**12 V electric linear actuator, 150 mm stroke**

**Who and why**
- Makers of cooker hoods, furniture and toys need a small electric actuator that pushes a flap open and draws it shut.
- We sell it as a catalogue component, 50,000 a year.

**Must do**
- Push or pull 150 N along the line between its pins, over 150 mm.
- Run at 4 mm/s unloaded. A full stroke at 150 N must fit in one on-period.
- Hold 150 N with the power off.
- Stop by itself at both ends, and survive a jam.

**Must fit**
- Parallel 4 mm clevis pins, 205 mm apart closed and 355 mm open. The bracket forks are 8 mm wide at the body and 6.5 mm at the rod. Room past each pin centre: 6 mm.
- Some kits bolt the body to a panel square to the pins: four M4 screws on 11 x 30 mm, the pattern's centre 19 mm ahead of the rear pin and under the pins' line. That line may lie up to 9 mm above the panel.
- Room for 50 mm ahead of the rear pin: 45 mm wide, 17 mm high. Further forward: 18 x 14 mm.

**Supply and surroundings**
- 12 V DC, at most 5 W running, reversed by the customer's switch. Two bare leads, at least 200 mm.
- Duty 10%, two minutes on at most.
- -10 to 50 °C, IP43.

**Targets**
- Mass under 100 g.
- Factory cost under €9.

**Our means**
- In-house moulding, presses, die casting, turning, milling and assembly. Suppliers for profiles, wire parts, sintered parts, rubber, springs, circuit boards, motors, bearings and finishes.

---

**1. What 150 N and 205 mm ask for**

The load is 150 N both ways, so every piece from eye to eye must work in push and in pull. I also check the main sections at 360 N, my estimate of the thrust with the motor stalled and some voltage lost in the board.

Closed length is the hardest limit. With 150 mm of stroke, 55 mm remain for eyes, motor, bearing, nut and guide.

**2. Motor behind the screw**

A motor beside the screw would shorten the body. But the M4 screws stand 15 mm to each side of the rod's line, just where a 10 mm wide motor would lie beside a 16 mm tube. It would also need another pair of gears. So motor, bearing, screw and rod lie in one line.

The length divides as follows:
- rear pin to the closed nut: 38.4 mm
- stroke: 150 mm
- nut and front guide at full stroke: 11.8 mm
- cap face to rod pin: 4.8 mm

The sum is 205 mm. A stronger motor with a 21 mm can in place of 15 mm would take 6 mm out of the 11.8 mm that guides the rod, so I keep the short can with a high-power winding.

**3. A thread that drives and also holds**

- A 5 mm screw with a lead of 1.5 mm at 160 rpm gives 160 x 1.5 / 60 = 4 mm/s.
- With grease at a friction of 0.12 it is about 45% efficient. The torque is 150 x 1.5 / (2π x 0.45) = 80 N mm. The gearmotor stalls at 210 N mm.
- The thread's slope is 1.5 / (π x 4.1) = 0.12. Friction on 60° flanks is 0.12 / cos 30° = 0.14, so at that friction the load stays put, with the 187:1 gearbox as reserve; below about 0.10 it would rest on the gearbox. A 3 mm lead at half the speed has a slope of 0.23 and would leave the load to the gearbox. A ball screw would too, and costs more.
- In a push the extended screw is a column. On its 3.2 mm root, 155 mm from bearing to nut, it buckles at π² x 190,000 x 5.1 / 155² ≈ 400 N. A 4 mm screw with the same thread depth would buckle near 90 N.

The screw is stainless 304, headed and rolled, which is cheap at this volume. A head on its tip keeps the rod captive. The nut is acetal; at full stroke 5.8 mm of thread is engaged, at about 3.5 MPa under 150 N.

**4. One bearing for push and pull**

The small gearbox must not carry thrust. Two thrust bearings would cost another 4 mm and another bearing. Instead, one 5 x 10 x 4 ball bearing (static rating 830 N) lies between two ribs of the housing, on a brass coupling.
- Push: a crescent ring on the coupling presses the bearing onto the rear rib, 1.6 mm thick.
- Pull: the coupling's collar presses it onto the front rib, 1.2 mm thick.

The rear rib carries the washer on π/4 x (9.8² - 7²) = 37 mm², less 3 mm² of lead-in at the seam. That is 11 MPa at 360 N. The front rib is thinner and stands free in the tube's fork, 9.3 mm wide; its bending at 360 N must still be worked out, and the rib thickened if it falls short. A recess in the collar clears the gearbox's boss, and the gearmotor floats in its pocket.

**5. A tube that stops the nut from turning**

Something must take the screw's torque before the customer fits a pin. The tube does: a 9.5 x 10.2 mm guide inside, two flats 12 mm apart outside. Both come free in an extrusion.
- It is aluminium 6063. In steel the tube would weigh about 64 g in place of 22 g and break the 100 g limit.
- Its rear end is forked, so that it reaches past the bearing's cradle and still has 8.2 mm in the housing.
- The rod is 9 mm aluminium tube with a 7.2 mm bore, which the screw's 5.4 mm head passes.
- A moulded cap guides the rod. The nut never touches it, so it needs only two pressed pins.

**6. Stopping at both ends on two wires**

Running into a hard stop and cutting off on current would load screw and ribs at every stroke. Microswitches would need room at the front of the tube, and wires to it. I use a 0.6 mm FR4 strip in a slot of the tube. A gilded bronze wiper on the nut bridges two tracks at each end and turns off the transistor for that direction. It carries 0.1 mA; no wire moves.

The same board latches off above 0.47 A, about 235 N. That matters, because stall thrust comes close to the screw's buckling load. Hard stops lie 0.7 mm beyond each limit: the front rib and the screw's head.

The motor stands on edge, 12 mm high, which leaves a side pocket for the board's wide end. The two leads pass a soft grommet beside the rear eye, with about 250 mm outside.

**7. A housing that opens along the rod's axis**

Split there, both halves leave two-plate tools without slides, and the finished drive drops in from above. This serves the cost aim; a closed box would need slides and blind assembly. PA6-GF30 suits the thin ribs under thrust. The lower half carries the M4 flange, and each half carries half of the rear eye. A lip along the seam's long sides helps to keep spray out.

**8. Making, at 50,000 a year**

- Moulded: housing halves, cap and rod eye (nylon), nut (acetal), grommet (TPE).
- Extruded and anodised: tube, rod.
- Headed: lead screw, cap pins.
- Turned: coupling. Stamped: wiper. Die-cut: label.
- Bought: gearmotor, thrust bearing, crescent ring, cross pin, four 1.4 x 12 screws, leads. The board is etched and fitted.

**9. Assembly and service**

1. Put the greased bearing on the coupling and snap on the ring.
2. Screw and glue the eye into the rod.
3. Run the greased screw into the nut, spigot first. Pin it to the coupling.
4. Screw the rod onto the nut, turn it back until the eye is upright, and dimple it. Stake the wiper.
5. Slide the board into the tube from the rear, and the rod with its screw from the front. Fit cap and pins.
6. Push in the gearmotor's shaft, thread the grommet on the leads and solder the wires.
7. Lower everything into the base, lay in the grommet, and close the cover with four screws.
8. Test stroke, both limits and cut-off; stick on the label.

The cover opens for inspection once the label is peeled off its screws, but cap and rod joints are permanent. The customer replaces the whole actuator.

**10. Check against the brief**

- Pins at 205 and 355 mm: met, with 4.2 mm holes. Eyes 7.8 and 6.1 mm thick fit the forks of 8 and 6.5 mm.
- M4 pattern: met, 4.5 mm holes on 11 x 30 mm, centred 19 mm ahead of the rear pin.
- Room: met. The body ends 41.9 mm ahead of the rear pin (limit 50) and is 40 mm wide (45) and 14.9 mm high (17) with its label. The tube is 16 mm wide (18) and 12.1 mm high (14) over its pins, the eyes reach 4.5 mm past the pins (6), and the pins' line is 7.4 mm up (9).
- 4 mm/s unloaded: not shown. 160 rpm gives just 4 mm/s with the full 12 V at the motor. What the board's voltage drop takes from it is to be tested, and the gearmotor ordered that much faster.
- 150 N: met for torque, 80 of 210 N mm, but missed from 40 to 50 °C, where the cut-off may act under full load. Heat and the strength of the eyes and ribs are to be tested.
- Full loaded stroke within two minutes: missed from 40 to 50 °C, where the cut-off may end it early; below that to be tested. I expect about 82 s at 25 °C and, if the cut-off lets it run, 100 s at 50 °C.
- 5 W running: about 12 x 0.35 = 4.2 W hot; to be tested.
- Holding unpowered, end stops, jam, 10% duty, IP43: to be tested.
- -10 to 50 °C: missed from 40 °C up, where 150 N isn't assured; the rest to be tested.
- Leads: met, about 250 mm for the 200 asked.
- Mass: met by estimate, 72 g of 100.
- Cost: not costed; pieces and assembly must be priced against the €9 before release. The single bearing, rolled screw and tools without slides serve it.

**Trade-offs I accept, and one fault and one hazard I don't**

The fault isn't mended in the model yet: its cut-off still drops as the board warms.

- At full stroke the guides span only 11.8 mm, so the rod's eye has about 3 mm of play.
- No side load is allowed. Bolted by the flange and extended, 1 N sideways at the eye puts nearly 60 N on the tube's socket: a lever of 314 mm against 5.4 mm between the middles of its two lands. Makers of such kits have still to be asked whether they guide the eye in line.
- Under 150 N the speed falls to about 2 mm/s.
- If thread friction reaches 0.15, a full-load stroke may be cut off at 40 °C. The cut-off also drops as the board warms. Before release it must be made to hold steady, so that 150 N is available up to 50 °C. That takes a current reference that doesn't drift with heat; its circuit, its room on the board and its trip level are still to be worked out.
- A sudden jam may reach 310 N or more before the cut-off acts. In a flap that is drawn shut the jam can be a hand, in a toy a child's, and the thread then keeps it trapped until someone reverses the switch. The board cannot tell a hand from a 150 N load, so the data sheet allows only flaps whose closing gap no hand can reach or, except in toys, whose switch works only while held by someone who sees the gap. It also gives the thrust in a jam, which must be measured before release. This hazard stays open: whether hood, furniture and toy makers can keep to those limits must be put to them, and no answer is in yet.
- The rod has no seal, only a close bore. If spray gets past it in the IP43 test, the cap must be given a seal.

design.py (build123d, millimetres) builds the pieces and their assembly, and ends with product, the parts list, where each made piece names the folder of its shop programs. Its other words: bodies: what moves as one, the first standing still; joins: how the copies of a body hold; joints: a tree, each at 0 in the pose drawn; flexible: thin and springy; stops: copies that meet at the end of a range; couples: gears, screws, belts and cables; cables: drawn only; order: each copy with the way it comes from, and how far; show: about six seconds of the product at work; stands: false if it is held, hung or bolted down; mounted: what a wall, door or bench holds; set: formed after fitting; bends: pressed aside as the other moves; carries: the load of its use; yearly: how many are made in a year; spec: the ratings, loads, sizes and flows of such a product; drives: what moves each axis; tools: tool points with their payload; unit: two parts of one bought reducer or screw; tolerances: datums, sizes and fits that matter, by piece. Part 1 of 2:

FILE: design.py
"""In-line micro linear actuator: 12 V, 150 mm stroke, 4 mm/s, 150 N.

A gearmotor in the split housing turns a lead screw through a coupling, whose thrust bearing lies between two ribs.
The nut runs in the outer tube and carries the rod. The limit board switches the motor off at both ends and in a jam.
x runs along the rod from the housing's rear face; sizes across are from the rod's axis, which lies in the seam.
"""
import math

from build123d import *


# Main sizes
STROKE = 150
ROD_OUT = 2.2
PIN_CENTRES = 205
PIN_HOLE = 4.2  # running fit in both eyes for a 4 mm clevis pin, ISO 2341
PIN_EDGE = 4.5  # pin hole to the tip of its eye
OVERRUN = 0.7  # end of the stroke to hard stop
LEAD_IN = 0.3

# Housing
HOUSING_L, HOUSING_H = 37.4, 14.8
AXIS_Z = HOUSING_H / 2
NARROW_Y, WIDE_Y = 9.5, 10.5  # the lead side is the wider
STEP_X, STEP_L = 28.4, 1  # where the wide side steps in
CORNER_R = 0.5
DRAFT, INNER_DRAFT, SHUT_OFF = 1, 0.5, 3
WALL, REAR_WALL, RIB = 1.4, 1.2, 1
ROOM_H, POCKET_R, FLOOR_R = 6.1, 0.4, 0.3  # seam to floor and its corners
REAR_EYE_W, REAR_EYE_T, REAR_EYE_R, REAR_BLEND = 10, 7.8, 3, 1.2
REAR_PIN_X = -4.5
LEAD_D, LEAD_Y = 1.5, -6.4
GROMMET_W, GROMMET_LIP = 2.6, 0.7
GROMMET_H, GROMMET_NECK, GROMMET_SQUEEZE, GROMMET_R = 5.6, 4.2, 0.15, 0.8
LAP_W, LAP_H, LAP_PLAY, LAP_X = 0.6, 0.8, 0.12, (4.2, 24.8)  # lip along the seam
COVER_SCREWS = [(x, y) for x in (1.5, 27.5) for y in (-9.1, 7.6)]
SCREW_D, SCREW_L, SCREW_HEAD, SCREW_HEAD_H = 1.4, 12, 2.7, 1.16
SCREW_CLEAR, PILOT_D, PILOT_DEPTH, BOSS_L, BOSS_W = 1.6, 1.15, 6.4, 5, 2.8
CROSS_L, CROSS_W, CROSS_DEPTH = 1.5, 0.35, 0.7  # cross recess PH0
RECESS_W, RECESS_H = 3.1, 1.2
SEAT_WALL = 0.9  # round and under each recess
FLANGE_X, FLANGE_L, FLANGE_W, FLANGE_T, FLANGE_R = 14.5, 25, 40, 1.5, 5
FLANGE_HOLE, FLANGE_PITCH = 4.5, (11, 30)  # clearance for M4, ISO 273
PAD, PAD_R = 0.3, 0.6  # wall above each wing, and its root
LABEL_X, LABEL_L, LABEL_W, LABEL_R, LABEL_T = 19.2, 35, 15, 2, 0.1

# Gearmotor, N20 size, on edge; sizes along it are from the gearbox's front
GEARBOX_X = 26.2
MOTOR_W, MOTOR_H, GEARBOX_L, CAN_L, END_CAP_L = 10, 12, 9, 15, 1.2
MOTOR_PLAY, TAIL_ROOM = 0.1, 0.4  # the gearmotor floats, so that no thrust reaches its gears
ARMATURE_D, ARMATURE_L, AIR_GAP = 7.6, 9, 0.2
PLATES = ((-9, 0.8), (-6, 0.6), (-1, 1))  # rear face and thickness
POST_D, POST_Y, POST_Z = 2.2, 3.6, 4.6
MOTOR_BOSS_D, MOTOR_BOSS_L, TAIL_D, TAIL_L = 4, 0.8, 5, 1.1
MOUNT_D, MOUNT_Z = 1.6, 4.5  # its two M1.6 holes stay empty
TAG_Z, TAG_L, TAG_W, TAG_T = 4, 1, 1.5, 0.3  # ordered short
SHAFT_D, SHAFT_FLAT, SHAFT_L = 3, 2.5, 5  # ordered short
MODULE, PINION_TEETH, WHEEL_TEETH, GEAR_PIN, GEAR_PLAY = 0.15, 10, 37, 0.8, 0.04
WHEELS = ((-8.1, 0.8), (-5.3, 0.8), (-4.35, 1), (-3.2, 2.1))  # rear face and width, stage by stage
STAGE_RATIO = WHEEL_TEETH / PINION_TEETH
LAY_DISTANCE, LAY_ANGLE = MODULE * (PINION_TEETH + WHEEL_TEETH) / 2, 57
LAY_Y, LAY_Z = LAY_DISTANCE * math.cos(math.radians(LAY_ANGLE)), LAY_DISTANCE * math.sin(math.radians(LAY_ANGLE))
TAGS_X = GEARBOX_X - GEARBOX_L - CAN_L - TAG_L / 2

# Thrust bearing F5-10M and coupling. The one bearing works both ways: a push goes from the ring through it into the rear rib,
# a pull from the collar through it into the front rib, and the end plays lift the two idle shoulders clear.
# Both washers are loose on the journal and in the seat, and the collar runs in the rear rib as the radial bearing.
BEARING_BORE, BEARING_D, BEARING_W = 5, 10, 4
WASHER_T, WASHER_RELIEF, BALL_D, BALLS, CAGE_T = 1.2, 0.2, 2, 7, 0.6
COUPLING_L, COUPLING_COLLAR_D, COUPLING_COLLAR_L = 8.5, 6.8, 0.8
BOSS_RECESS_D, BOSS_RECESS_L = MOTOR_BOSS_D + 0.3, 0.3  # in the collar: a push leaves the gearbox's boss and shaft free
COUPLING_X = GEARBOX_X + MOTOR_BOSS_L + MOTOR_PLAY
BEARING_X = COUPLING_X + COUPLING_COLLAR_L
SEAT_PLAY, END_PLAY = 0.2, 0.1  # in the housing and on the coupling, which keeps the balls in their grooves
RIB_HOLE, FRONT_RIB, CRADLE_Z = COUPLING_COLLAR_D + 0.2, 1.2, 3.4
SEAT_X = BEARING_X - SEAT_PLAY / 2, BEARING_X + BEARING_W + SEAT_PLAY / 2
STOP_X = SEAT_X[1] + FRONT_RIB
JOURNAL_D, D_BORE_PLAY = BEARING_BORE - 0.04, 0.04
SPIGOT_BORE, SPIGOT_BORE_L = 3, 4.1
RING_D, RING_T, RING_JAW, GROOVE_D, GROOVE_W = 6.2, 0.6, 3.5, 4, 0.7  # crescent ring H5
RING_X = BEARING_X + BEARING_W + END_PLAY
CROSS_PIN_D, CROSS_PIN_L, CROSS_PIN_WALL, CROSS_PIN_SLOT = 1, 5, 0.2, 0.12  # spring pin ISO 8752
CROSS_PIN_BACK = 1.7  # from the coupling's nose

# Outer tube and front cap
TUBE_W, TUBE_H, TUBE_R = 16, 12, 1
TUBE_WALL, GUIDE_W, GUIDE_R = 0.9, 9.5, 0.5
GUIDE_H = TUBE_H - 2 * TUBE_WALL
NECK_H, SLOT_Y, SLOT_W, SLOT_H = 5.1, 6.15, 0.8, 6.3  # board slot on each side
CAP_T = 2
EYE_L = 9.3  # closed, the eye alone stands out of the cap
CAP_FACE_X = REAR_PIN_X + PIN_CENTRES + PIN_EDGE - EYE_L
TUBE_X = 29.2  # its forked end passes the bearing's cradle and reaches the front screws
TUBE_L = CAP_FACE_X - CAP_T - TUBE_X
FORK_L, FORK_R, FORK_PLAY = 4.4, 1.1, 0.1
PEG_HOLE, PEG_AT, PEG_PLAY = 2.2, 6.3, 0.15
LAND, TUBE_GRIP, SOCKET_RELIEF = 2.8, 0.04, 0.1  # two lands of the socket grip the tube
CAP_PIN_BACK, CAP_PIN_SEAT = 2.8, 3.3  # from the tube's end; counterbore
CAP_PIN_HEAD, CAP_PIN_HEAD_H, CAP_PIN_EDGE = 3.2, 0.3, 0.1
CAP_PIN_HOLE, CAP_PIN_L, CAP_SEAT_DEPTH = 2.8, 1, 0.25  # the tip stays 0.25 off the rod
CAP_PIN_D = CAP_PIN_HOLE + 0.1  # knurled
CAP_BORE, CAP_HOLE, CAP_GAP, HORN_EDGE = 9.1, 3.1, 0.6, 0.2  # the nut stops short of the cap, which takes no thrust

# Lead screw, nut, rod and eye
THREAD_D, LEAD = 5, 1.5
SPIGOT_D, SPIGOT_L = SPIGOT_BORE - 0.02, 3.8
THREAD_X = COUPLING_X + COUPLING_L
NUT_X = STOP_X + OVERRUN
NUT_L, NUT_STUD_L, NUT_RELIEF_D, NUT_RELIEF_L = 3.2, 6.2, 5.7, 2.8
NUT_PLAY, LAND_PLAY, NUT_LAND_L, WIPER_SEAT = 0.3, 0.1, 1.8, 4.8  # a narrow rubbing land at its rear guides the nut
NUT_W = GUIDE_W - NUT_PLAY
SHANK_L = NUT_X + NUT_L + NUT_STUD_L + STROKE + OVERRUN - THREAD_X
HEAD_D, HEAD_L, HEAD_CHAMFER = 5.4, 1.2, 0.6  # the screw's head is the front hard stop and keeps the rod captive
NECK_D, NECK_L = 3.3, 1.5  # thread relief under the head
CAP_SPIGOT_L = TUBE_X + TUBE_L - (NUT_X + NUT_L + STROKE + OVERRUN) - CAP_GAP
ROD_D = 9
ROD_BORE, STUD_D, STUD_PITCH, EYE_STUD_L, ROD_THREAD_L = 7.2, 8, 0.75, 10, 11.5  # M8 x 0.75, moulded on nut and eye
MOUTH_D, MOUTH_L = 8.1, 0.75
DIMPLE_R, DIMPLE_DEPTH, DIMPLE_AT = 1.5, 0.6, 2.8  # two dimples lock the rod on the nut with the eye upright
EYE_T, EYE_COLLAR, EYE_DOME_R = 6.1, 0.7, 10.5
EYE_CORE_D, EYE_CORE_X, FUNNEL_D, FUNNEL_L = 5.7, 1.2, 6.5, 1  # a funnel leads the screw's head into the eye's core
ROD_X = NUT_X + NUT_L
ROD_L = CAP_FACE_X - ROD_X

# Limit board and wiper
BOARD_T = 0.6
BOARD_X, BOARD_W, PADDLE_L, PADDLE_W, BOARD_R, BOARD_PLAY = 6, 6, 18, 11, 1, 0.15
BOARD_GAP = 0.5  # to the cap
BOARD_L = TUBE_X + TUBE_L - BOARD_GAP - BOARD_X
EDGE_Z, NOTCH_Z = 4.2, 3.9  # tips of the ribs that hold the paddle; floor of its notches
NOTCH_AT, NOTCH_W = GEARBOX_X - GEARBOX_L + RIB / 2 - BOARD_X, RIB + 2 * BOARD_PLAY  # one rib in a notch sets the board's place
BOARD_FACE_Y = SLOT_Y - BOARD_T
TRACK_Z, PAD_AT, LEAD_PAD_Z, WIRE_PAD_Z, WIRE_D = 1, 2.3, 0.95, 3.2, 0.8
WIPER_T, WIPER_W, WIPER_BASE_L, FINGER_W, WIPER_R = 0.15, 3.2, 2.4, 1.2, 0.4
WIPER_AT, WIPER_RISE, WIPER_TIP, WIPER_TIP_L = 0.3, 9, 30, 1
STAKES, STAKE_D, STAKE_HEAD, STAKE_HEAD_H = [(0.9, 0.85), (0.9, -0.85)], 0.8, 1.45, 0.35  # on the wiper
STAKE_HOLE = STAKE_D + 0.1

# The twin lead's coil: x, y, z of its middle, and its twist (0: red on top)
COIL = [(-8, -6.5, 10.5, 50), (-14, -2, 11.5, 140), (-19.5, 4.5, 7, 180), (-26.5, 10, 5.5, 180), (-33.5, 9, 7, 180), (-36.5, 0, 9, 180),
        (-30, -9.5, 12, 180), (-22, -16, 14.5, 180), (-13.5, -19.5, 16.5, 180), (-6.5, -15, 13, 180), (-8.5, -8.5, 8, 180), (-11.5, 1, 6.5, 180),
        (-13.5, 10, 3.5, 180), (-21, 13, 1.6, 150), (-30.5, 8.5, 4, 90), (-34, -3, 12.5, 30), (-29.5, -12.5, 17, 0), (-22, -17.5, 19.5, 0),
        (-12, -18.5, 20.5, 0), (-2.5, -13.5, 18, 0), (-2.5, -5, 15, 0), (-9, 0.5, 13.5, 0), (-18, 1, 13.5, 0), (-27, 0.5, 13, 40),
        (-31, 1.5, 7.5, 90), (-28.5, 3.5, 2.5, 90), (-22.5, 5, 0.8, 90)]

LOW = (Align.MIN, Align.CENTER, Align.CENTER)
UP = (Align.CENTER, Align.CENTER, Align.MIN)
DOWN = (Align.CENTER, Align.CENTER, Align.MAX)


def strip(x0, x1, y0, y1):
    """A rectangle by its sides."""
    with BuildSketch() as sketch:
        with Locations((x0, y0)):
            Rectangle(x1 - x0, y1 - y0, align=Align.MIN)
    return sketch.sketch


def round_bar(x0, x1, d):
    """A cylinder along x."""
    with BuildPart() as bar:
        with BuildSketch(Plane.YZ.offset(x0)):
            Circle(d / 2)
        extrude(amount=x1 - x0)
    return bar.part


def tube_outline(grow=0):
    with BuildSketch() as outline:
        Circle(TUBE_W / 2 + grow)
        Rectangle(2 * TUBE_W, TUBE_H + 2 * grow, mode=Mode.INTERSECT)
        fillet([v for v in outline.vertices() if abs(v.Y) > 1], TUBE_R + grow)
    return outline.sketch


def tube_section():
    """A square guide for the nut, and a board slot on both sides so that the tube fits either way up."""
    with BuildSketch() as void:
        Circle(TUBE_W / 2 - TUBE_WALL)
        Rectangle(2 * TUBE_W, NECK_H, mode=Mode.INTERSECT)
        RectangleRounded(GUIDE_W, GUIDE_H, GUIDE_R)
        with GridLocations(2 * SLOT_Y - SLOT_W, 0, 2, 1):
            RectangleRounded(SLOT_W, SLOT_H, 0.15)
    with BuildSketch() as section:
        add(tube_outline())
        add(void.sketch, mode=Mode.SUBTRACT)
    return section.sketch


def housing_skin():
    """The outside of one half, from the seam up."""
    with BuildPart() as skin:
        with BuildSketch() as plan:
            Polygon((0, -WIDE_Y), (STEP_X, -WIDE_Y), (STEP_X + STEP_L, -NARROW_Y), (HOUSING_L, -NARROW_Y),
                    (HOUSING_L, NARROW_Y), (0, NARROW_Y), align=None)
            fillet(plan.vertices(), CORNER_R)
        extrude(amount=AXIS_Z, taper=DRAFT)
        with BuildSketch() as eye:
            add(strip(REAR_PIN_X - PIN_EDGE, REAR_WALL, -REAR_EYE_W / 2, REAR_EYE_W / 2))
            fillet(eye.vertices().group_by(Axis.X)[0], REAR_EYE_R)
        extrude(amount=REAR_EYE_T / 2, taper=DRAFT)
        root = skin.edges(Select.NEW).filter_by(lambda edge: edge.center().Z > RIB and abs(edge.center().X) < CORNER_R)
        fillet(root, REAR_BLEND)
    return skin.part


def housing_pocket(face):
    with BuildPart() as pocket:
        extrude(face, amount=ROOM_H)
        draft(pocket.faces().filter_by(Plane.XY, reverse=True), Plane.XY, INNER_DRAFT)
        fillet(pocket.edges().group_by(Axis.Z)[-1], FLOOR_R)
    return pocket.part


def rib(x0, x1, y0, y1, tip, edge=0.2):
    """Stands from the floor to that height above the seam, with draft and a lead-in."""
    grow = (AXIS_Z - tip) * math.tan(math.radians(INNER_DRAFT))
    with BuildPart() as blade:
        loft([Plane.XY.offset(z) * strip(x0 - out, x1 + out, y0 - out, y1 + out) for z, out in ((tip, -edge), (tip + 2 * edge, 0), (AXIS_Z, grow))], ruled=True)
    return blade.part


def recess_plan(x, y, grow=0):
    """A screw's recess, open to the side and, at the rear, to the corner."""
    reach = RECESS_W if x < RECESS_W else 0
    with BuildSketch() as plan:
        with Locations((x - reach / 2, y + math.copysign(RECESS_W / 2, y))):
            RectangleRounded(RECESS_W + reach + 2 * grow, 2 * RECESS_W + 2 * grow, RECESS_W / 2 - 0.05 + grow)
    return plan.sketch


def motor_room():
    side_y, gear_y, gearbox_rear = NARROW_Y - WALL, MOTOR_W / 2 + MOTOR_PLAY, GEARBOX_X - GEARBOX_L
    with BuildSketch() as plan:
        add(strip(REAR_WALL, GEARBOX_X, WALL - WIDE_Y, side_y))
        with Locations(*COVER_SCREWS):
            Rectangle(BOSS_L, BOSS_W, mode=Mode.SUBTRACT)
        fillet(plan.vertices(), POCKET_R)
    with BuildPart() as room:
        add(housing_pocket(plan.face()))
        for x in (BOARD_X, gearbox_rear, GEARBOX_X - RIB):  # these hold the gearmotor's flats
            add(rib(x, x + RIB + (x > gearbox_rear) * RIB, gear_y, NARROW_Y, RIB), mode=Mode.SUBTRACT)
        add(rib(GEARBOX_X - RIB, GEARBOX_X + RIB, -WIDE_Y, -gear_y, SLOT_H / 2), mode=Mode.SUBTRACT)
        add(rib(gearbox_rear, gearbox_rear + RIB, -WIDE_Y, -gear_y, EDGE_Z), mode=Mode.SUBTRACT)
        add(rib(BOARD_X + PAD_AT, BOARD_X + PAD_AT + RIB, -WIDE_Y, -SLOT_Y - BOARD_PLAY, EDGE_Z), mode=Mode.SUBTRACT)  # these hold the paddle
        add(rib(BOARD_X + 2 * PAD_AT, BOARD_X + 2 * PAD_AT + RIB, BOARD_PLAY - BOARD_FACE_Y, BOARD_PLAY + RIB - BOARD_FACE_Y, EDGE_Z), mode=Mode.SUBTRACT)
        add(rib(0, BOARD_X - RIB / 2, -gear_y - RIB, -gear_y, EDGE_Z), mode=Mode.SUBTRACT)  # ties the rear eye to the floor, over the leads' notch
        for x, y in COVER_SCREWS:
            extrude(Plane.XY.offset(AXIS_Z - RECESS_H - SEAT_WALL) * recess_plan(x, y, SEAT_WALL), amount=SEAT_WALL, mode=Mode.SUBTRACT)
        with BuildSketch():  # room for the motor's tail and tags, in front of the eye
            add(strip(REAR_WALL - TAIL_ROOM, REAR_WALL + RIB, -TAIL_D / 2 - LEAD_IN, TAIL_D / 2 + LEAD_IN))
        extrude(amount=TAG_Z + TAIL_ROOM, taper=INNER_DRAFT)
    return room.part


def tube_socket():
    """The cover's screws draw it shut. The bearing's cradle and front rib stand in the tube's fork."""
    half, peg = GUIDE_W / 2 - FORK_PLAY, (PEG_HOLE - PEG_PLAY) / 2
    with BuildPart() as socket:
        with BuildSketch(Plane.YZ.offset(TUBE_X)):
            add(tube_outline(-TUBE_GRIP))
        extrude(amount=HOUSING_L + 2 - TUBE_X)
        with BuildSketch(Plane.YZ.offset(TUBE_X + LAND)):
            add(tube_outline(SOCKET_RELIEF))
        extrude(amount=HOUSING_L - TUBE_X - 2 * LAND)
        with BuildSketch(Plane.XY.offset(ROOM_H + SOCKET_RELIEF)) as cradle:
            add(strip(GEARBOX_X, STOP_X, -half, half))
            fillet(cradle.vertices().group_by(Axis.X)[-1], CORNER_R)
        extrude(amount=-AXIS_Z, taper=INNER_DRAFT, mode=Mode.SUBTRACT)
        with Locations((TUBE_X + PEG_AT, 0, GUIDE_H / 2 + 0.1)):  # peg in the tube's hole
            Cone(peg - 0.2, peg, 0.2, align=UP, mode=Mode.SUBTRACT)
        with Locations((TUBE_X + PEG_AT, 0, GUIDE_H / 2 + 0.3)):
            Cylinder(peg, WALL, align=UP, mode=Mode.SUBTRACT)
    return socket.part


def bearing_seat():
    """With the holes through both ribs, and the board's way past it."""
    r = (BEARING_D + SEAT_PLAY) / 2
    with BuildPart() as seat:
        add(round_bar(GEARBOX_X - RIB, STOP_X + RIB, RIB_HOLE))
        add(round_bar(*SEAT_X, 2 * r))
        loft([strip(SEAT_X[0] - LEAD_IN, SEAT_X[1] + LEAD_IN, LEAD_IN - r, r - LEAD_IN),
              Plane.XY.offset(2 * LEAD_IN) * strip(*SEAT_X, LEAD_IN - r, r - LEAD_IN)])
        with BuildSketch():
            add(strip(GEARBOX_X - 2 * RIB, TUBE_X + RIB, -SLOT_Y - LEAD_IN, LEAD_IN - BOARD_FACE_Y))
        extrude(amount=SLOT_H / 2, taper=INNER_DRAFT)
        with BuildSketch():  # no feather edges beside the seat
            add(strip(TUBE_X, SEAT_X[1], -r, r))
            add(strip(SEAT_X[0], TUBE_X + RIB, -SLOT_Y, 0))
        extrude(amount=CRADLE_Z)
    return seat.part


def housing_room():
    """The inside of one half, from the seam up; its openings run 2 past the skin."""
    with BuildPart() as room:
        add([motor_room(), tube_socket(), bearing_seat()])
        with BuildSketch(Plane.YZ.offset(-2)):  # notch that squeezes the grommet onto the leads
            with Locations((LEAD_Y, 0)):
                RectangleRounded(GROMMET_W, GROMMET_NECK - 2 * GROMMET_SQUEEZE, GROMMET_R)
        extrude(amount=2 + REAR_WALL + POCKET_R)
        with BuildSketch(Plane.YZ.offset(-2)) as relief:  # the eye's blend leaves room for the grommet's lip
            with Locations((LEAD_Y, 0)):
                Trapezoid(GROMMET_W + GROMMET_SQUEEZE, GROMMET_H / 2 + GROMMET_R, 90 - SHUT_OFF, align=(Align.CENTER, Align.MIN))
            fillet(relief.vertices().group_by(Axis.Y)[-1], GROMMET_R)
        extrude(amount=2)
        with Locations((REAR_PIN_X, 0, 0)):
            Cylinder(PIN_HOLE / 2, REAR_EYE_T / 2, align=UP)
        split(bisect_by=Plane.XY)
    return room.part


def lap_plan(play):
    """The lips on both long walls."""
    with BuildSketch() as plan:
        add(strip(LAP_X[0] - play, LAP_X[1] + play, NARROW_Y - WALL - 2 * play, NARROW_Y - WALL + LAP_W + play))
        add(strip(LAP_X[0] - play, LAP_X[1] + play, WALL - WIDE_Y - LAP_W - play, WALL - WIDE_Y + 2 * play))
    return plan.sketch


def cover_room():
    with BuildPart() as room:
        add(housing_room())
        extrude(lap_plan(LAP_PLAY), amount=LAP_H + LAP_PLAY, taper=DRAFT)
        with Locations(*COVER_SCREWS):
            Cylinder(SCREW_CLEAR / 2, AXIS_Z - RECESS_H, align=UP)
    return room.part


def base_room():
    with BuildPart() as room:
        add(mirror(housing_room(), Plane.XY, mode=Mode.PRIVATE))
        with Locations(*COVER_SCREWS):
            Cylinder(PILOT_D / 2, PILOT_DEPTH, align=DOWN)
            Cone(PILOT_D / 2, PILOT_D / 2 + 0.2, LEAD_IN, align=DOWN)
    return room.part


def above_flange():
    """The space over the flange up to the seam; its sides lean out, and so do the ends of the pads."""
    rise = AXIS_Z - FLANGE_T
    lean = rise * math.tan(math.radians(SHUT_OFF))
    with BuildPart() as space:
        for z, grow in ((-rise, 0), (0, lean)):
            with BuildSketch(Plane.XY.offset(z)):
                with Locations((FLANGE_X, 0)):
                    RectangleRounded(FLANGE_L + 2 * grow, FLANGE_W + 2 * grow, FLANGE_R + grow)
        loft(ruled=True)
    return space.part


def make_housing_cover():
    with BuildPart() as cover:
        add(housing_skin())
        for x, y in COVER_SCREWS:
            extrude(Plane.XY.offset(AXIS_Z - RECESS_H) * recess_plan(x, y), amount=RECESS_H, mode=Mode.SUBTRACT)
        add(cover_room(), mode=Mode.SUBTRACT)
    return cover.part


def make_housing_base():
    top, lean = FLANGE_T - AXIS_Z, (AXIS_Z - FLANGE_T) * math.tan(math.radians(DRAFT))
    with BuildPart() as pads:
        with BuildSketch(Plane.YZ) as section:
            Polygon((-FLANGE_W / 2, top - 1), (FLANGE_W / 2, top - 1), (FLANGE_W / 2, top), (NARROW_Y + PAD, top), (NARROW_Y + PAD - lean, 0),
                    (lean - WIDE_Y - PAD, 0), (-WIDE_Y - PAD, top), (-FLANGE_W / 2, top), align=None)
            fillet([v for v in section.vertices() if abs(v.Y - top) < 0.01 and abs(v.X) < FLANGE_W / 2 - 1], PAD_R)
        extrude(amount=HOUSING_L)
        add(above_flange(), mode=Mode.INTERSECT)
    with BuildPart() as base:
        add(mirror(housing_skin(), Plane.XY, mode=Mode.PRIVATE))
        with BuildSketch(Plane.XY.offset(-AXIS_Z)):
            with Locations((FLANGE_X, 0)):
                RectangleRounded(FLANGE_L, FLANGE_W, FLANGE_R)
                with GridLocations(*FLANGE_PITCH, 2, 2):
                    Circle(FLANGE_HOLE / 2, mode=Mode.SUBTRACT)
        extrude(amount=FLANGE_T)
        add(pads.part)
        add(base_room(), mode=Mode.SUBTRACT)
        extrude(lap_plan(0), amount=LAP_H, taper=DRAFT)
    return base.part


def grommet_bore(x0, x1):
    with BuildPart() as bore:
        with BuildSketch(Plane.YZ.offset(x0)):
            SlotOverall(2 * LEAD_D, LEAD_D, rotation=90)
        extrude(amount=x1 - x0)
    return bore.part


def make_lead_grommet():
    """Its neck lies in the rear wall, from x = 0, with a lip on each side."""
    with BuildPart() as grommet:
        with BuildSketch(Plane.XZ):
            with Locations((-GROMMET_LIP / 2, 0), (REAR_WALL + GROMMET_LIP / 2, 0)):
                RectangleRounded(GROMMET_LIP, GROMMET_H, 0.2)
        extrude(amount=GROMMET_W / 2, both=True)
        with BuildSketch(Plane.YZ):
            RectangleRounded(GROMMET_W, GROMMET_NECK, GROMMET_R)
        extrude(amount=REAR_WALL)
        add(grommet_bore(-GROMMET_LIP, REAR_WALL + GROMMET_LIP), mode=Mode.SUBTRACT)
    return grommet.part


def make_label():
    with BuildPart() as label:
        with BuildSketch():
            RectangleRounded(LABEL_L, LABEL_W, LABEL_R)
        extrude(amount=LABEL_T)
    return label.part


def make_outer_tube():
    with BuildPart() as tube:
        with BuildSketch(Plane.YZ):
            add(tube_section())
        extrude(amount=TUBE_L)
        with BuildSketch():
            RectangleRounded(2 * FORK_L, GUIDE_W, FORK_R)
        extrude(amount=TUBE_H, both=True, mode=Mode.SUBTRACT)
        with Locations((PEG_AT, 0, 0)):
            Hole(PEG_HOLE / 2)
        for side in (1, -1):
            with Locations(Plane((TUBE_L - CAP_PIN_BACK, 0, side * TUBE_H / 2), z_dir=(0, 0, side))):
                CounterBoreHole(CAP_PIN_HOLE / 2, CAP_PIN_SEAT / 2, CAP_SEAT_DEPTH, 2 * TUBE_WALL)
    return tube.part


def cap_bore():
    """Straight in the plate, where it guides the rod; it widens between the horns."""
    with BuildPart() as bore:
        add(round_bar(0, CAP_T, CAP_BORE))
        with BuildSketch(Plane.YZ):
            Circle(CAP_BORE / 2)
        extrude(amount=-CAP_SPIGOT_L, taper=-INNER_DRAFT)
    return bore.part


def make_front_cap():
    """The plate's rear face lies at x = 0. Two horns fill the tube's guide without play, and the wiper runs in between them."""
    with BuildPart() as cap:
        with BuildSketch(Plane.YZ):
            add(tube_outline())
        extrude(amount=CAP_T)
        fillet(cap.faces().sort_by(Axis.X)[-1].edges(), LEAD_IN)
        with BuildSketch(Plane(origin=(0, 0, 0), x_dir=(0, 1, 0), z_dir=(-1, 0, 0))):
            RectangleRounded(GUIDE_W, GUIDE_H, GUIDE_R + 0.2)
            Rectangle(TUBE_W, NECK_H, mode=Mode.SUBTRACT)
        extrude(amount=CAP_SPIGOT_L, taper=INNER_DRAFT)
        chamfer(cap.edges().group_by(Axis.X)[0], HORN_EDGE)
        add(cap_bore(), mode=Mode.SUBTRACT)
        with Locations((-CAP_PIN_BACK, 0, 0)):
            Hole(CAP_HOLE / 2)
    return cap.part


def make_cap_pin():
    """The head bears on z = 0. The knurl bites in the tube's wall, and the tip stands in the cap's horn."""
    with BuildPart() as pin:
        Cylinder(CAP_PIN_HEAD / 2, CAP_PIN_HEAD_H, align=UP)
        chamfer(pin.edges().group_by(Axis.Z)[-1], CAP_PIN_EDGE)
        Cylinder(CAP_PIN_D / 2, CAP_PIN_L, align=DOWN)
        chamfer(pin.edges().group_by(Axis.Z)[0], CAP_PIN_EDGE)
    return pin.part


def dimples(x, wall=0):
    """The two ball punches at the end of their stroke, or the rod's wall that they have pushed in."""
    with BuildPart() as balls:
        with Locations(*[(x, side * (ROD_D / 2 + DIMPLE_R - DIMPLE_DEPTH), 0) for side in (1, -1)]):
            Sphere(DIMPLE_R + wall)
    return balls.part


def rod_blank():
    """Both ends alike."""
    with BuildPart() as rod:
        with BuildSketch(Plane.YZ):
            Circle(ROD_D / 2)
            Circle(ROD_BORE / 2, mode=Mode.SUBTRACT)
        extrude(amount=ROD_L)
        for x in (0, ROD_L - ROD_THREAD_L):
            add(round_bar(x, x + ROD_THREAD_L, STUD_D), mode=Mode.SUBTRACT)
        for x in (0, ROD_L - MOUTH_L):
            add(round_bar(x, x + MOUTH_L, MOUTH_D), mode=Mode.SUBTRACT)
    return rod.part


def make_rod():
    with BuildPart() as rod:
        add(dimples(DIMPLE_AT, (ROD_D - STUD_D) / 2))
        add(round_bar(0, ROD_THREAD_L, STUD_D), mode=Mode.INTERSECT)
        add(rod_blank())
        add(dimples(DIMPLE_AT), mode=Mode.SUBTRACT)
    return rod.part


def make_rod_eye():
    """The shoulder lies at x = 0."""
    rim, stud = EYE_L - EYE_DOME_R + math.sqrt(EYE_DOME_R ** 2 - (ROD_D / 2) ** 2), STUD_D / 2
    with BuildPart() as eye:
        with BuildSketch():
            with BuildLine():
                Polyline((rim, ROD_D / 2), (0, ROD_D / 2), (0, stud), (LEAD_IN - EYE_STUD_L, stud), (-EYE_STUD_L, stud - LEAD_IN),
                         (-EYE_STUD_L, 0), (EYE_L, 0))
                RadiusArc((EYE_L, 0), (rim, ROD_D / 2), -EYE_DOME_R)
            make_face()
        revolve(axis=Axis.X)
        with Locations(*[(EYE_COLLAR, 0, side * (EYE_T + ROD_D) / 2) for side in (1, -1)]):
            Box(EYE_L, ROD_D, ROD_D, align=LOW, mode=Mode.SUBTRACT)
        with Locations((EYE_L - PIN_EDGE, 0, 0)):
            Hole(PIN_HOLE / 2)
        add(eye_core(), mode=Mode.SUBTRACT)
    return eye.part


def eye_core():
    r = EYE_CORE_D / 2
    drafted = r + (EYE_STUD_L - FUNNEL_L) * math.tan(math.radians(INNER_DRAFT))
    with BuildPart() as core:
        with BuildSketch():
            Polygon((-EYE_STUD_L, 0), (EYE_CORE_X, 0), (EYE_CORE_X, r - EYE_CORE_X - 0.1), (-0.1, r),
                    (FUNNEL_L - EYE_STUD_L, drafted), (-EYE_STUD_L, FUNNEL_D / 2), align=None)
        revolve(axis=Axis.X)
    return core.part


def nut_block(length, play):
    """The tube's guide less the play, with lead-ins all round."""
    width, height = GUIDE_W - play, GUIDE_H - play
    with BuildPart() as block:
        with BuildSketch(Plane.YZ):
            RectangleRounded(width, height + 0.1, 2 * GUIDE_R)
        extrude(amount=length)
        chamfer(block.edges().filter_by(Axis.X, reverse=True), LEAD_IN)
        with BuildSketch(Plane.XZ):
            add(strip(-length, 2 * length, -height / 2, height / 2))
        extrude(amount=width, both=True, taper=INNER_DRAFT, mode=Mode.INTERSECT)
    return block.part


def nut_body(bore, stake_l):
    """The nut with plain stakes; its rear face lies at x = 0."""
    with BuildPart() as nut:
        add(nut_block(NUT_LAND_L, LAND_PLAY))
        with BuildSketch(Plane.XZ.offset(NUT_W / 2)):  # the wiper's seat
            Rectangle(2 * NUT_L, WIPER_SEAT)
        extrude(amount=NUT_PLAY, mode=Mode.SUBTRACT)
        add(nut_block(NUT_L, NUT_PLAY))
        add(round_bar(NUT_L, NUT_L + NUT_STUD_L, STUD_D))
        chamfer(nut.faces().sort_by(Axis.X)[-1].edges(), LEAD_IN)
        add(dimples(NUT_L + DIMPLE_AT, (ROD_D - STUD_D) / 2), mode=Mode.SUBTRACT)
        add(nut_core(bore), mode=Mode.SUBTRACT)
        with BuildSketch(Plane.XZ.offset(NUT_W / 2)):
            with Locations(*[(WIPER_AT + x, z) for x, z in STAKES]):
                Circle(STAKE_D / 2)
        extrude(amount=stake_l)
    return nut.part


def nut_core(bore):
    with BuildPart() as core:
        with BuildSketch(Plane.YZ):  # room for the coupling's nose
            Circle(NUT_RELIEF_D / 2)
        extrude(amount=NUT_RELIEF_L, taper=DRAFT)
        add(round_bar(0, NUT_L + NUT_STUD_L, bore))
    return core.part


def make_drive_nut():
    with BuildPart() as nut:
        add(nut_body(THREAD_D, WIPER_T))
        with BuildSketch(Plane.XZ.offset(NUT_W / 2 + WIPER_T)):  # the stakes' heads
            with Locations(*[(WIPER_AT + x, z) for x, z in STAKES]):
                Circle(STAKE_HEAD / 2)
        extrude(amount=STAKE_HEAD_H)
    return nut.part


def wiper_run():
    """Length of the fingers' straight rise, which brings their crowns onto the board."""
    rise = math.radians(WIPER_RISE)
    bends = (2 * WIPER_R + WIPER_T) * (1 - math.cos(rise))
    return (BOARD_FACE_Y - NUT_W / 2 - WIPER_T - bends) / math.sin(rise)


def wiper_contact():
    """From the wiper's rear edge to the crowns of its fingers."""
    rise = math.radians(WIPER_RISE)
    return WIPER_BASE_L + (2 * WIPER_R + WIPER_T) * math.sin(rise) + wiper_run() * math.cos(rise)


def make_wiper():
    """Lies on z = 0; two fingers rise along +x, one for each track."""
    mid_r = WIPER_R + WIPER_T / 2
    with BuildPart() as wiper:
        with BuildSketch(Plane.XZ):
            with BuildLine():
                base = Line((0, WIPER_T / 2), (WIPER_BASE_L, WIPER_T / 2))
                root = JernArc(base @ 1, base % 1, mid_r, WIPER_RISE)
                run = PolarLine(root @ 1, wiper_run(), WIPER_RISE)
                crown = JernArc(run @ 1, run % 1, mid_r, -WIPER_RISE - WIPER_TIP)
                PolarLine(crown @ 1, WIPER_TIP_L, -WIPER_TIP)
            trace(line_width=WIPER_T)
        extrude(amount=WIPER_W / 2, both=True)
        with BuildSketch():
            with Locations((WIPER_BASE_L - 0.5 + wiper_run(), 0)):
                SlotOverall(2 * wiper_run(), 2 * TRACK_Z - FINGER_W)
            with Locations(*STAKES):
                Circle(STAKE_HOLE / 2)
        extrude(amount=2, mode=Mode.SUBTRACT)
    return wiper.part


def board_outline():
    """The paddle with its two notches, then the strip that goes into the tube."""
    half = [(0, PADDLE_W / 2), (PADDLE_L, PADDLE_W / 2), (PADDLE_L, BOARD_W / 2), (BOARD_L - 0.5, BOARD_W / 2), (BOARD_L, BOARD_W / 2 - 0.5)]
    with BuildSketch() as outline:
        Polygon(*[(x, -y) for x, y in half], *half[::-1], align=None)
        fillet([v for v in outline.vertices() if v.X == PADDLE_L and abs(v.Y) == BOARD_W / 2], BOARD_R)
        with Locations((NOTCH_AT, PADDLE_W / 2), (NOTCH_AT, -PADDLE_W / 2)):
            SlotOverall(PADDLE_W - 2 * NOTCH_Z, NOTCH_W, rotation=90, mode=Mode.SUBTRACT)
    return outline.sketch


def make_limit_board():
    with BuildPart() as board:
        extrude(board_outline(), amount=BOARD_T)
    return board.part


def make_lead_screw():
    """The spigot's shoulder lies at x = 0."""
    spigot, crest, head, neck_x, end = SPIGOT_D / 2, THREAD_D / 2, HEAD_D / 2, SHANK_L - NECK_L, SHANK_L + HEAD_L
    with BuildPart() as screw:
        with BuildSketch():
            Polygon((-SPIGOT_L, 0), (end, 0), (end, head - HEAD_CHAMFER), (end - HEAD_CHAMFER, head), (SHANK_L, head), (SHANK_L, NECK_D / 2),
                    (neck_x, NECK_D / 2), (neck_x, crest), (0, crest), (0, spigot), (LEAD_IN - SPIGOT_L, spigot), (-SPIGOT_L, spigot - LEAD_IN), align=None)
        revolve(axis=Axis.X)
        with Locations((-CROSS_PIN_BACK, 0, 0)):
            Hole(CROSS_PIN_D / 2)
    return screw.part


def d_section(play):
    """The gearmotor's D shaft, with its flat toward +z."""
    with BuildSketch() as section:
        Circle((SHAFT_D + play) / 2)
        add(strip(-SHAFT_D, SHAFT_D, SHAFT_FLAT - (SHAFT_D - play) / 2, SHAFT_D), mode=Mode.SUBTRACT)
    return section.sketch


def make_coupling():
    """The collar's rear face lies at x = 0."""
    journal, bore, floor, groove_end = JOURNAL_D / 2, SPIGOT_BORE / 2, COUPLING_L - SPIGOT_BORE_L, RING_X + RING_T - COUPLING_X
    with BuildPart() as coupling:
        with BuildSketch():
            Polygon((0, 0), (floor, 0), (floor, bore), (COUPLING_L - 0.15, bore), (COUPLING_L, bore + 0.15),
                    (COUPLING_L, journal - LEAD_IN), (COUPLING_L - LEAD_IN, journal), (COUPLING_COLLAR_L, journal),
                    (COUPLING_COLLAR_L, COUPLING_COLLAR_D / 2), (0, COUPLING_COLLAR_D / 2), align=None)
            add(strip(groove_end - GROOVE_W, groove_end, GROOVE_D / 2, BEARING_BORE), mode=Mode.SUBTRACT)
            add(strip(0, BOSS_RECESS_L, 0, BOSS_RECESS_D / 2), mode=Mode.SUBTRACT)
        revolve(axis=Axis.X)
        with BuildSketch(Plane.YZ):
            add(d_section(D_BORE_PLAY))
        extrude(amount=floor, mode=Mode.SUBTRACT)
        with Locations((COUPLING_L - CROSS_PIN_BACK, 0, 0)):
            Hole(CROSS_PIN_D / 2)
    return coupling.part


def bearing_washer(x, bore, d):
    with BuildPart() as washer:
        add(round_bar(x, x + WASHER_T, d))
        add(round_bar(x, x + WASHER_T, bore), mode=Mode.SUBTRACT)
        chamfer(washer.edges().filter_by(GeomType.CIRCLE), 0.1)
        with Locations(Plane.YZ.offset(BEARING_W / 2)):  # the balls' groove
            Torus((BEARING_BORE + BEARING_D) / 4, BALL_D / 2 + 0.01, mode=Mode.SUBTRACT)
    return washer.part


def make_bearing_housing_washer():
    return bearing_washer(0, BEARING_BORE + WASHER_RELIEF, BEARING_D)


def make_bearing_shaft_washer():
    return bearing_washer(BEARING_W - WASHER_T, BEARING_BORE, BEARING_D - WASHER_RELIEF)


def make_bearing_balls():
    with BuildPart() as balls:
        with BuildSketch(Plane.YZ.offset(BEARING_W / 2)):  # the cage
            Circle((BEARING_D - WASHER_RELIEF) / 2)
            Circle((BEARING_BORE + WASHER_RELIEF) / 2, mode=Mode.SUBTRACT)
        extrude(amount=CAGE_T / 2, both=True)
        with Locations(Plane.YZ.offset(BEARING_W / 2)):
            with PolarLocations((BEARING_BORE + BEARING_D) / 4, BALLS):
                Sphere(BALL_D / 2)
    return balls.part


def make_retaining_ring():
    """Pushed into its groove from the side; the jaw opens toward -z."""
    with BuildPart() as ring:
        with BuildSketch(Plane.YZ):
            Circle(RING_D / 2)
            Circle(GROOVE_D / 2, mode=Mode.SUBTRACT)
            add(strip(-RING_JAW / 2, RING_JAW / 2, -RING_D, 0), mode=Mode.SUBTRACT)
        extrude(amount=RING_T)
    return ring.part


def make_cross_pin():
    with BuildPart() as pin:
        Cylinder(CROSS_PIN_D / 2, CROSS_PIN_L)
        chamfer(pin.edges().filter_by(GeomType.CIRCLE), CROSS_PIN_WALL / 2)
        Hole(CROSS_PIN_D / 2 - CROSS_PIN_WALL)
        Box(CROSS_PIN_D, CROSS_PIN_SLOT, CROSS_PIN_L, align=LOW, mode=Mode.SUBTRACT)
    return pin.part


def make_cover_screw():
    """The head bears on z = 0."""
    with BuildPart() as screw:
        Cylinder(SCREW_HEAD / 2, SCREW_HEAD_H, align=UP)
        fillet(screw.edges().group_by(Axis.Z)[-1], 0.5)
        Cylinder(SCREW_D / 2, SCREW_L, align=DOWN)
        chamfer(screw.edges().group_by(Axis.Z)[0], 0.4)
        with BuildSketch(Plane.XY.offset(SCREW_HEAD_H)):
            Rectangle(CROSS_L, CROSS_W)
            Rectangle(CROSS_W, CROSS_L)
        extrude(amount=-CROSS_DEPTH, mode=Mode.SUBTRACT)
    return screw.part


def motor_outline():
    with BuildSketch() as outline:
        Circle(MOTOR_H / 2)
        Rectangle(MOTOR_W, 2 * MOTOR_H, mode=Mode.INTERSECT)
    return outline.sketch


def make_motor_can():
    with BuildPart() as can:
        with BuildSketch(Plane.YZ.offset(-GEARBOX_L)):
            add(motor_outline())
            Circle((GEAR_PIN + GEAR_PLAY) / 2, mode=Mode.SUBTRACT)
        extrude(amount=END_CAP_L - CAN_L)
        fillet(can.faces().sort_by(Axis.X)[-1].outer_wire().edges(), 0.5)
        add(round_bar(-GEARBOX_L - CAN_L, -GEARBOX_L - END_CAP_L, ARMATURE_D + 2 * AIR_GAP), mode=Mode.SUBTRACT)
    return can.part


def make_motor_end_cap():
    rear = -GEARBOX_L - CAN_L
    with BuildPart() as cap:
        with BuildSketch(Plane.YZ.offset(rear)):
            add(motor_outline())
        extrude(amount=END_CAP_L)
        add(round_bar(rear - TAIL_L, rear, TAIL_D))
        with Locations((rear - TAG_L / 2, 0, TAG_Z), (rear - TAG_L / 2, 0, -TAG_Z)):
            Box(TAG_L, TAG_W, TAG_T)
    return cap.part


def make_gearbox_frame():
    """Three plates, two posts and the pin of the outer gears."""
    with BuildPart() as frame:
        add(round_bar(0, MOTOR_BOSS_L, MOTOR_BOSS_D))
        for (x, t), hole in zip(PLATES, (MODULE * (PINION_TEETH + 4), GEAR_PIN + GEAR_PLAY, SHAFT_D + GEAR_PLAY)):
            with BuildSketch(Plane.YZ.offset(x)):
                RectangleRounded(MOTOR_W, MOTOR_H, 1)
            extrude(amount=t)
            add(round_bar(x, x + t + MOTOR_BOSS_L, hole), mode=Mode.SUBTRACT)
        with Locations((0, LAY_Y, LAY_Z)):  # the first gear's pinion passes the middle plate
            add(round_bar(PLATES[1][0], sum(PLATES[1]), MODULE * (PINION_TEETH + 4)), mode=Mode.SUBTRACT)
            add(round_bar(-GEARBOX_L, 0, GEAR_PIN))
        with Locations((0, 0, MOUNT_Z), (0, 0, -MOUNT_Z)):
            add(round_bar(PLATES[2][0], 0, MOUNT_D), mode=Mode.SUBTRACT)
        with Locations((0, -POST_Y, POST_Z), (0, POST_Y, -POST_Z)):
            add(round_bar(-GEARBOX_L, 0, POST_D))
    return frame.part


def toothed(teeth, x0, x1, turn=0):
    """Spur teeth along x; with no turn, one tooth points along the line of centres."""
    pitch = MODULE * teeth / 2
    base = pitch * math.cos(math.radians(20))
    involute = lambda r: math.tan(math.acos(min(base / r, 1))) - math.acos(min(base / r, 1))
    flank = [(r, (math.pi * MODULE / 2 - GEAR_PLAY) / (2 * pitch) + involute(pitch) - involute(r))
             for r in (pitch - 1.25 * MODULE, pitch, pitch + 0.9 * MODULE)]
    tooth = [(r, -a) for r, a in flank] + flank[::-1]
    corners = [(r, a + math.radians(LAY_ANGLE + turn + 360 * k / teeth)) for k in range(teeth) for r, a in tooth]
    with BuildPart() as gear:
        with BuildSketch(Plane.YZ.offset(x0)):
            Polygon(*[(r * math.cos(a), r * math.sin(a)) for r, a in corners], align=None)
        extrude(amount=x1 - x0)
    return gear.part


def cluster_gear(stage):
    """The wheel of one stage with the pinion of the next."""
    with BuildPart() as gear:
        add(toothed(WHEEL_TEETH, WHEELS[stage][0], sum(WHEELS[stage]), 180 * (stage % 2)))
        add(toothed(PINION_TEETH, sum(WHEELS[stage]), sum(WHEELS[stage + 1])))
        add(round_bar(-GEARBOX_L, 0, GEAR_PIN + GEAR_PLAY), mode=Mode.SUBTRACT)
    return gear.part


def make_motor_rotor():
    with BuildPart() as rotor:
        add(round_bar(END_CAP_L - GEARBOX_L - CAN_L + GEAR_PLAY, WHEELS[0][0], GEAR_PIN))
        add(round_bar(-GEARBOX_L - (CAN_L + ARMATURE_L) / 2, -GEARBOX_L - (CAN_L - ARMATURE_L) / 2, ARMATURE_D))
        add(toothed(PINION_TEETH, GEAR_PLAY - GEARBOX_L, sum(WHEELS[0])))
    return rotor.part


def make_first_gear():
    return cluster_gear(0)


def make_second_gear():
    return cluster_gear(1)


def make_third_gear():
    return cluster_gear(2)


def make_output_shaft():
    with BuildPart() as shaft:
        add(round_bar(PLATES[1][0], WHEELS[3][0], GEAR_PIN))
        add(toothed(WHEEL_TEETH, WHEELS[3][0], sum(WHEELS[3]), 180))
        add(round_bar(sum(WHEELS[3]), MOTOR_BOSS_L + 0.1, SHAFT_D))
        with BuildSketch(Plane.YZ):
            add(d_section(0))
        extrude(amount=SHAFT_L)
        chamfer(shaft.faces().sort_by(Axis.X)[-1].edges(), LEAD_IN)
    return shaft.part


def on_axis(x, y=0, z=0):
    return x, y, AXIS_Z + z

CAP_PIN_X = TUBE_X + TUBE_L - CAP_PIN_BACK
CAP_PIN_Z = TUBE_H / 2 - CAP_SEAT_DEPTH

if __name__ == "__main__":
    cover_screw, cap_pin = make_cover_screw(), make_cap_pin()
    assembly = Compound(children=[
        Location(on_axis(0)) * make_housing_base(),  # Housing base-1
        Location(on_axis(0)) * make_housing_cover(),  # Housing cover-1
        *[Location((x, y, HOUSING_H - RECESS_H)) * cover_screw for x, y in COVER_SCREWS],  # Cover screw
        Location((LABEL_X, 0, HOUSING_H)) * make_label(),  # Label-1
        Location(on_axis(0, LEAD_Y)) * make_lead_grommet(),  # Lead grommet-1
        Location(on_axis(TUBE_X)) * make_outer_tube(),  # Outer tube-1
        Location(on_axis(TUBE_X + TUBE_L)) * make_front_cap(),  # Front cap-1
        Location(on_axis(CAP_PIN_X, 0, CAP_PIN_Z)) * cap_pin,  # Cap pin-1
        Location(on_axis(CAP_PIN_X, 0, -CAP_PIN_Z), (180, 0, 0)) * cap_pin,  # Cap pin-2
        Location(on_axis(BOARD_X, -BOARD_FACE_Y), (90, 0, 0)) * make_limit_board(),  # Limit board-1
        Location(on_axis(GEARBOX_X)) * make_motor_can(),  # Motor can-1
        Location(on_axis(GEARBOX_X)) * make_motor_end_cap(),  # Motor end cap-1
        Location(on_axis(GEARBOX_X)) * make_gearbox_frame(),  # Gearbox frame-1
        Location(on_axis(GEARBOX_X)) * make_motor_rotor(),  # Motor rotor-1
        Location(on_axis(GEARBOX_X, LAY_Y, LAY_Z)) * make_first_gear(),  # First gear-1
        Location(on_axis(GEARBOX_X)) * make_second_gear(),  # Second gear-1
        Location(on_axis(GEARBOX_X, LAY_Y, LAY_Z)) * make_third_gear(),  # Third gear-1
        Location(on_axis(GEARBOX_X)) * make_output_shaft(),  # Output shaft-1
        Location(on_axis(COUPLING_X)) * make_coupling(),  # Coupling-1
        Location(on_axis(BEARING_X)) * make_bearing_housing_washer(),  # Bearing housing washer-1
        Location(on_axis(BEARING_X)) * make_bearing_balls(),  # Bearing balls-1
        Location(on_axis(BEARING_X)) * make_bearing_shaft_washer(),  # Bearing shaft washer-1
        Location(on_axis(RING_X)) * make_retaining_ring(),  # Retaining ring-1
        Location(on_axis(THREAD_X)) * make_lead_screw(),  # Lead screw-1
        Location(on_axis(THREAD_X - CROSS_PIN_BACK)) * make_cross_pin(),  # Cross pin-1
        Location(on_axis(NUT_X + ROD_OUT)) * make_drive_nut(),  # Drive nut-1
        Location(on_axis(NUT_X + ROD_OUT + WIPER_AT, -NUT_W / 2), (90, 0, 0)) * make_wiper(),  # Wiper-1
        Location(on_axis(ROD_X + ROD_OUT)) * make_rod(),  # Rod-1
        Location(on_axis(CAP_FACE_X + ROD_OUT)) * make_rod_eye(),  # Rod eye-1
    ])


def thread(male, d, pitch, x0, x1):
    return {"male": male, "d": d, "pitch": pitch, "from": [x0, 0, 0], "to": [x1, 0, 0]}


def supply_lead(side, finish):
    """From its pad on the paddle through the notch and round the coil to its free end; side 1 is the red one."""
    way = [(on_axis(BOARD_X + PAD_AT, -SLOT_Y - LEAD_D / 2, side * LEAD_PAD_Z), BACK),
           (on_axis(BOARD_X - 1, -SLOT_Y - LEAD_D / 2, side * LEAD_PAD_Z), BACK),
           (on_axis(REAR_WALL + GROMMET_LIP, LEAD_Y, side * LEAD_D / 2), BACK), (on_axis(-GROMMET_LIP, LEAD_Y, side * LEAD_D / 2), BACK)]
    middle = [Vector(on_axis(-GROMMET_LIP, LEAD_Y)), *(Vector(row[:3]) for row in COIL)]
    for k, row in enumerate(COIL, 1):
        ahead = middle[min(k + 1, len(COIL))] - middle[k]
        along = ((middle[k] - middle[k - 1]).normalized() + (ahead.normalized() if ahead.length else ahead)).normalized()
        across = along.cross(Vector(0, 0, 1)).normalized()
        twist = math.radians(row[3])
        out = across.cross(along) * math.cos(twist) - across * math.sin(twist)
        way.append((tuple(middle[k] + out * side * LEAD_D / 2), tuple(along)))
    return {"d": LEAD_D, "finish": finish, "through": [["frame", point, along] for point, along in way]}


def motor_wire(side, finish):
    """From its pad on the paddle round the motor's rear to a tag."""
    y, bend = -SLOT_Y - WIRE_D / 2, 3.2 * WIRE_D
    way = [(on_axis(BOARD_X + PAD_AT, y, side * WIRE_PAD_Z), BACK), (on_axis(TAGS_X + bend, y, side * WIRE_PAD_Z), BACK),
           (on_axis(TAGS_X, y + bend, side * (WIRE_PAD_Z + TAG_Z) / 2), [0, 1, side * 0.15]), (on_axis(TAGS_X, -TAG_W / 2, side * TAG_Z), [0, 1, 0])]
    return {"d": WIRE_D, "finish": finish, "through": [["frame", point, along] for point, along in way]}


X, BACK, TOP = [1, 0, 0], [-1, 0, 0], [0, 0, 1]
# A high-power winding, ordered with a short shaft and short tags: the usual 12 V N20 of this speed is too weak for 150 N.
GEARMOTOR = "micro metal gear motor N20 high power, 12 V 5 W, spur gearbox 187:1, 160 rpm, stall 0.21 N m, D shaft 3 x 5"
BEARING = "thrust ball bearing F5-10M, 5 x 10 x 4, axial C 0.95 kN, C0 0.83 kN"
BEARING_COPIES = ["Bearing housing washer-1", "Bearing balls-1", "Bearing shaft washer-1"]
GEARMOTOR_COPIES = ["Motor can-1", "Motor end cap-1", "Gearbox frame-1", "Motor rotor-1", "First gear-1", "Second gear-1", "Third gear-1", "Output shaft-1"]

product = {
    "name": "12 V micro linear actuator, 150 mm stroke",
    "yearly": 50000,
    "pieces": {
        "Housing base": {"folder": "housing_base", "material": "PA6-GF30", "finish": "black plastic"},
        "Housing cover": {"folder": "housing_cover", "material": "PA6-GF30", "finish": "black plastic"},
        "Lead grommet": {"folder": "lead_grommet", "material": "TPE", "finish": "black rubber"},
        "Label": {"folder": "label", "material": "PET", "finish": "#e6e6ee plastic"},
        "Outer tube": {"folder": "outer_tube", "material": "aluminium 6063-T6", "finish": "anodised aluminium"},
        "Front cap": {"folder": "front_cap", "material": "PA6", "finish": "black plastic"},
        "Cap pin": {"folder": "cap_pin", "material": "cold-heading steel C10C", "finish": "blackened steel"},
        "Limit board": {"folder": "limit_board", "material": "FR4"},
        "Coupling": {"folder": "coupling", "material": "brass C360", "finish": "brass"},
        "Lead screw": {"folder": "lead_screw", "material": "stainless steel 304", "finish": "stainless steel",
                       "threads": [thread(True, THREAD_D, LEAD, 0, SHANK_L - NECK_L)]},
        "Drive nut": {"folder": "drive_nut", "material": "acetal (POM)", "finish": "black plastic", "set": True,
                      "threads": [thread(False, THREAD_D, LEAD, NUT_RELIEF_L, NUT_L + NUT_STUD_L),
                                  thread(True, STUD_D, STUD_PITCH, NUT_L, NUT_L + NUT_STUD_L)]},
        "Wiper": {"folder": "wiper", "material": "phosphor bronze", "finish": "gold", "flexible": True},
        "Rod": {"folder": "rod", "material": "aluminium 6063-T6", "finish": "anodised aluminium", "set": True,
                "threads": [thread(False, STUD_D, STUD_PITCH, MOUTH_L, ROD_THREAD_L), thread(False, STUD_D, STUD_PITCH, ROD_L - MOUTH_L, ROD_L - ROD_THREAD_L)]},
        "Rod eye": {"folder": "rod_eye", "material": "PA6-GF30", "finish": "black plastic", "threads": [thread(True, STUD_D, STUD_PITCH, 0, -EYE_STUD_L)]},
        "Cover screw": {"bought": "TAPPING 1.4x12", "finish": "zinc steel"},
        "Motor can": {"bought": GEARMOTOR, "material": "steel", "finish": "zinc steel", "grams": 3.8},
        "Motor end cap": {"bought": GEARMOTOR, "material": "PA6", "finish": "black plastic", "grams": 0.3},
        "Gearbox frame": {"bought": GEARMOTOR, "material": "brass", "finish": "brass", "grams": 2.7},
        "Motor rotor": {"bought": GEARMOTOR, "material": "steel", "finish": "copper", "grams": 2},
        "First gear": {"bought": GEARMOTOR, "material": "steel", "finish": "steel", "grams": 0.16},
        "Second gear": {"bought": GEARMOTOR, "material": "steel", "finish": "steel", "grams": 0.15},
        "Third gear": {"bought": GEARMOTOR, "material": "steel", "finish": "steel", "grams": 0.19},
        "Output shaft": {"bought": GEARMOTOR, "material": "steel", "finish": "steel", "grams": 0.7},
        "Bearing housing washer": {"bought": BEARING, "material": "bearing steel 100Cr6", "finish": "steel", "grams": 0.5},
        "Bearing balls": {"bought": BEARING, "material": "bearing steel 100Cr6", "finish": "steel", "grams": 0.35},
        "Bearing shaft washer": {"bought": BEARING, "material": "bearing steel 100Cr6", "finish": "steel", "grams": 0.5},
        "Retaining ring": {"bought": "crescent retaining ring H5, 6.2 x 0.6, for a groove of 4 on a shaft of 5", "material": "spring steel", "finish": "steel, oiled",
                           "grams": 0.06, "flexible": True},
        "Cross pin": {"bought": "slotted spring pin ISO 8752 1 x 5, heavy duty, 0.7 kN", "material": "spring steel", "finish": "oiled spring steel", "grams": 0.02, "flexible": True},
    },
    "bodies": {
        "frame": ["Housing base-1"],
        "rod": ["Drive nut-1", "Wiper-1", "Rod-1", "Rod eye-1"],
        "spindle": ["Lead screw-1", "Coupling-1", "Cross pin-1", "Retaining ring-1", "Bearing shaft washer-1", "Output shaft-1"],
        "ball cage": ["Bearing balls-1"],
        "third gear": ["Third gear-1"],
        "second gear": ["Second gear-1"],
        "first gear": ["First gear-1"],
        "rotor": ["Motor rotor-1"],
    },
    "joins": [
        ["Label-1", "Housing cover-1", "glue"],
        ["Rod eye-1", "Rod-1", "glue"],  # locks the thread, which is screwed home
        ["Rod-1", "Drive nut-1", "stake"],  # screwed home, turned back by less than half a turn until the eye is upright, and dimpled
        ["Cap pin-1", "Outer tube-1", "press"],
        ["Cap pin-2", "Outer tube-1", "press"],
        ["Retaining ring-1", "Coupling-1", "snap"],
        ["Cross pin-1", "Coupling-1", "press"],
        ["Cross pin-1", "Lead screw-1", "press"],
        ["Drive nut-1", "Wiper-1", "stake"],
    ],
    "joints": [
        {"name": "stroke", "type": "slide", "on": "frame", "moves": "rod", "at": on_axis(CAP_FACE_X), "axis": X, "range": [-ROD_OUT, STROKE - ROD_OUT]},
        {"name": "spindle", "type": "hinge", "on": "frame", "moves": "spindle", "at": on_axis(BEARING_X + BEARING_W / 2), "axis": X},
        {"name": "ball cage", "type": "hinge", "on": "frame", "moves": "ball cage", "at": on_axis(BEARING_X + BEARING_W / 2), "axis": X},
        {"name": "third gear", "type": "hinge", "on": "frame", "moves": "third gear", "at": on_axis(GEARBOX_X + WHEELS[2][0], LAY_Y, LAY_Z), "axis": X},
        {"name": "second gear", "type": "hinge", "on": "frame", "moves": "second gear", "at": on_axis(GEARBOX_X + WHEELS[1][0]), "axis": X},
        {"name": "first gear", "type": "hinge", "on": "frame", "moves": "first gear", "at": on_axis(GEARBOX_X + WHEELS[0][0], LAY_Y, LAY_Z), "axis": X},
        {"name": "rotor", "type": "hinge", "on": "frame", "moves": "rotor", "at": on_axis(GEARBOX_X - GEARBOX_L), "axis": X},
    ],
    "couples": [
        {"follows": "spindle", "drive": "stroke", "ratio": -360 / LEAD, "between": ["Lead screw-1", "Drive nut-1"]},
        {"follows": "third gear", "drive": "spindle", "ratio": -STAGE_RATIO, "between": ["Third gear-1", "Output shaft-1"], "unit": True},
        {"follows": "second gear", "drive": "third gear", "ratio": -STAGE_RATIO, "between": ["Second gear-1", "Third gear-1"], "unit": True},
        {"follows": "first gear", "drive": "second gear", "ratio": -STAGE_RATIO, "between": ["First gear-1", "Second gear-1"], "unit": True},
        {"follows": "rotor", "drive": "first gear", "ratio": -STAGE_RATIO, "between": ["Motor rotor-1", "First gear-1"], "unit": True},
    ],
    # 4 mm/s is the speed without load. 150 N takes 80 N mm and 0.32 A (0.35 A hot), at about 2 mm/s, for 10% of the time and two minutes at most.
    # The board switches off at 0.47 A, which is 235 N, or 310 N in a sudden jam; a stalled motor would give 360 N.
    # Thread friction and the gearbox hold the load.
    # The board lies beside the motor and trips sooner as it warms: 150 N is cut off when it reaches 100 C.
    # The extended screw (root 3.2, 152 free) buckles at 400 N if only its root counts and both its ends are taken as pins. No side load is rated.
    "drives": [{"joint": "stroke", "by": ["Motor can-1", "Motor rotor-1"], "rated": 150, "peak": 235, "speed": 4, "brake": False}],
    "bends": [["Wiper-1", "Limit board-1"]],
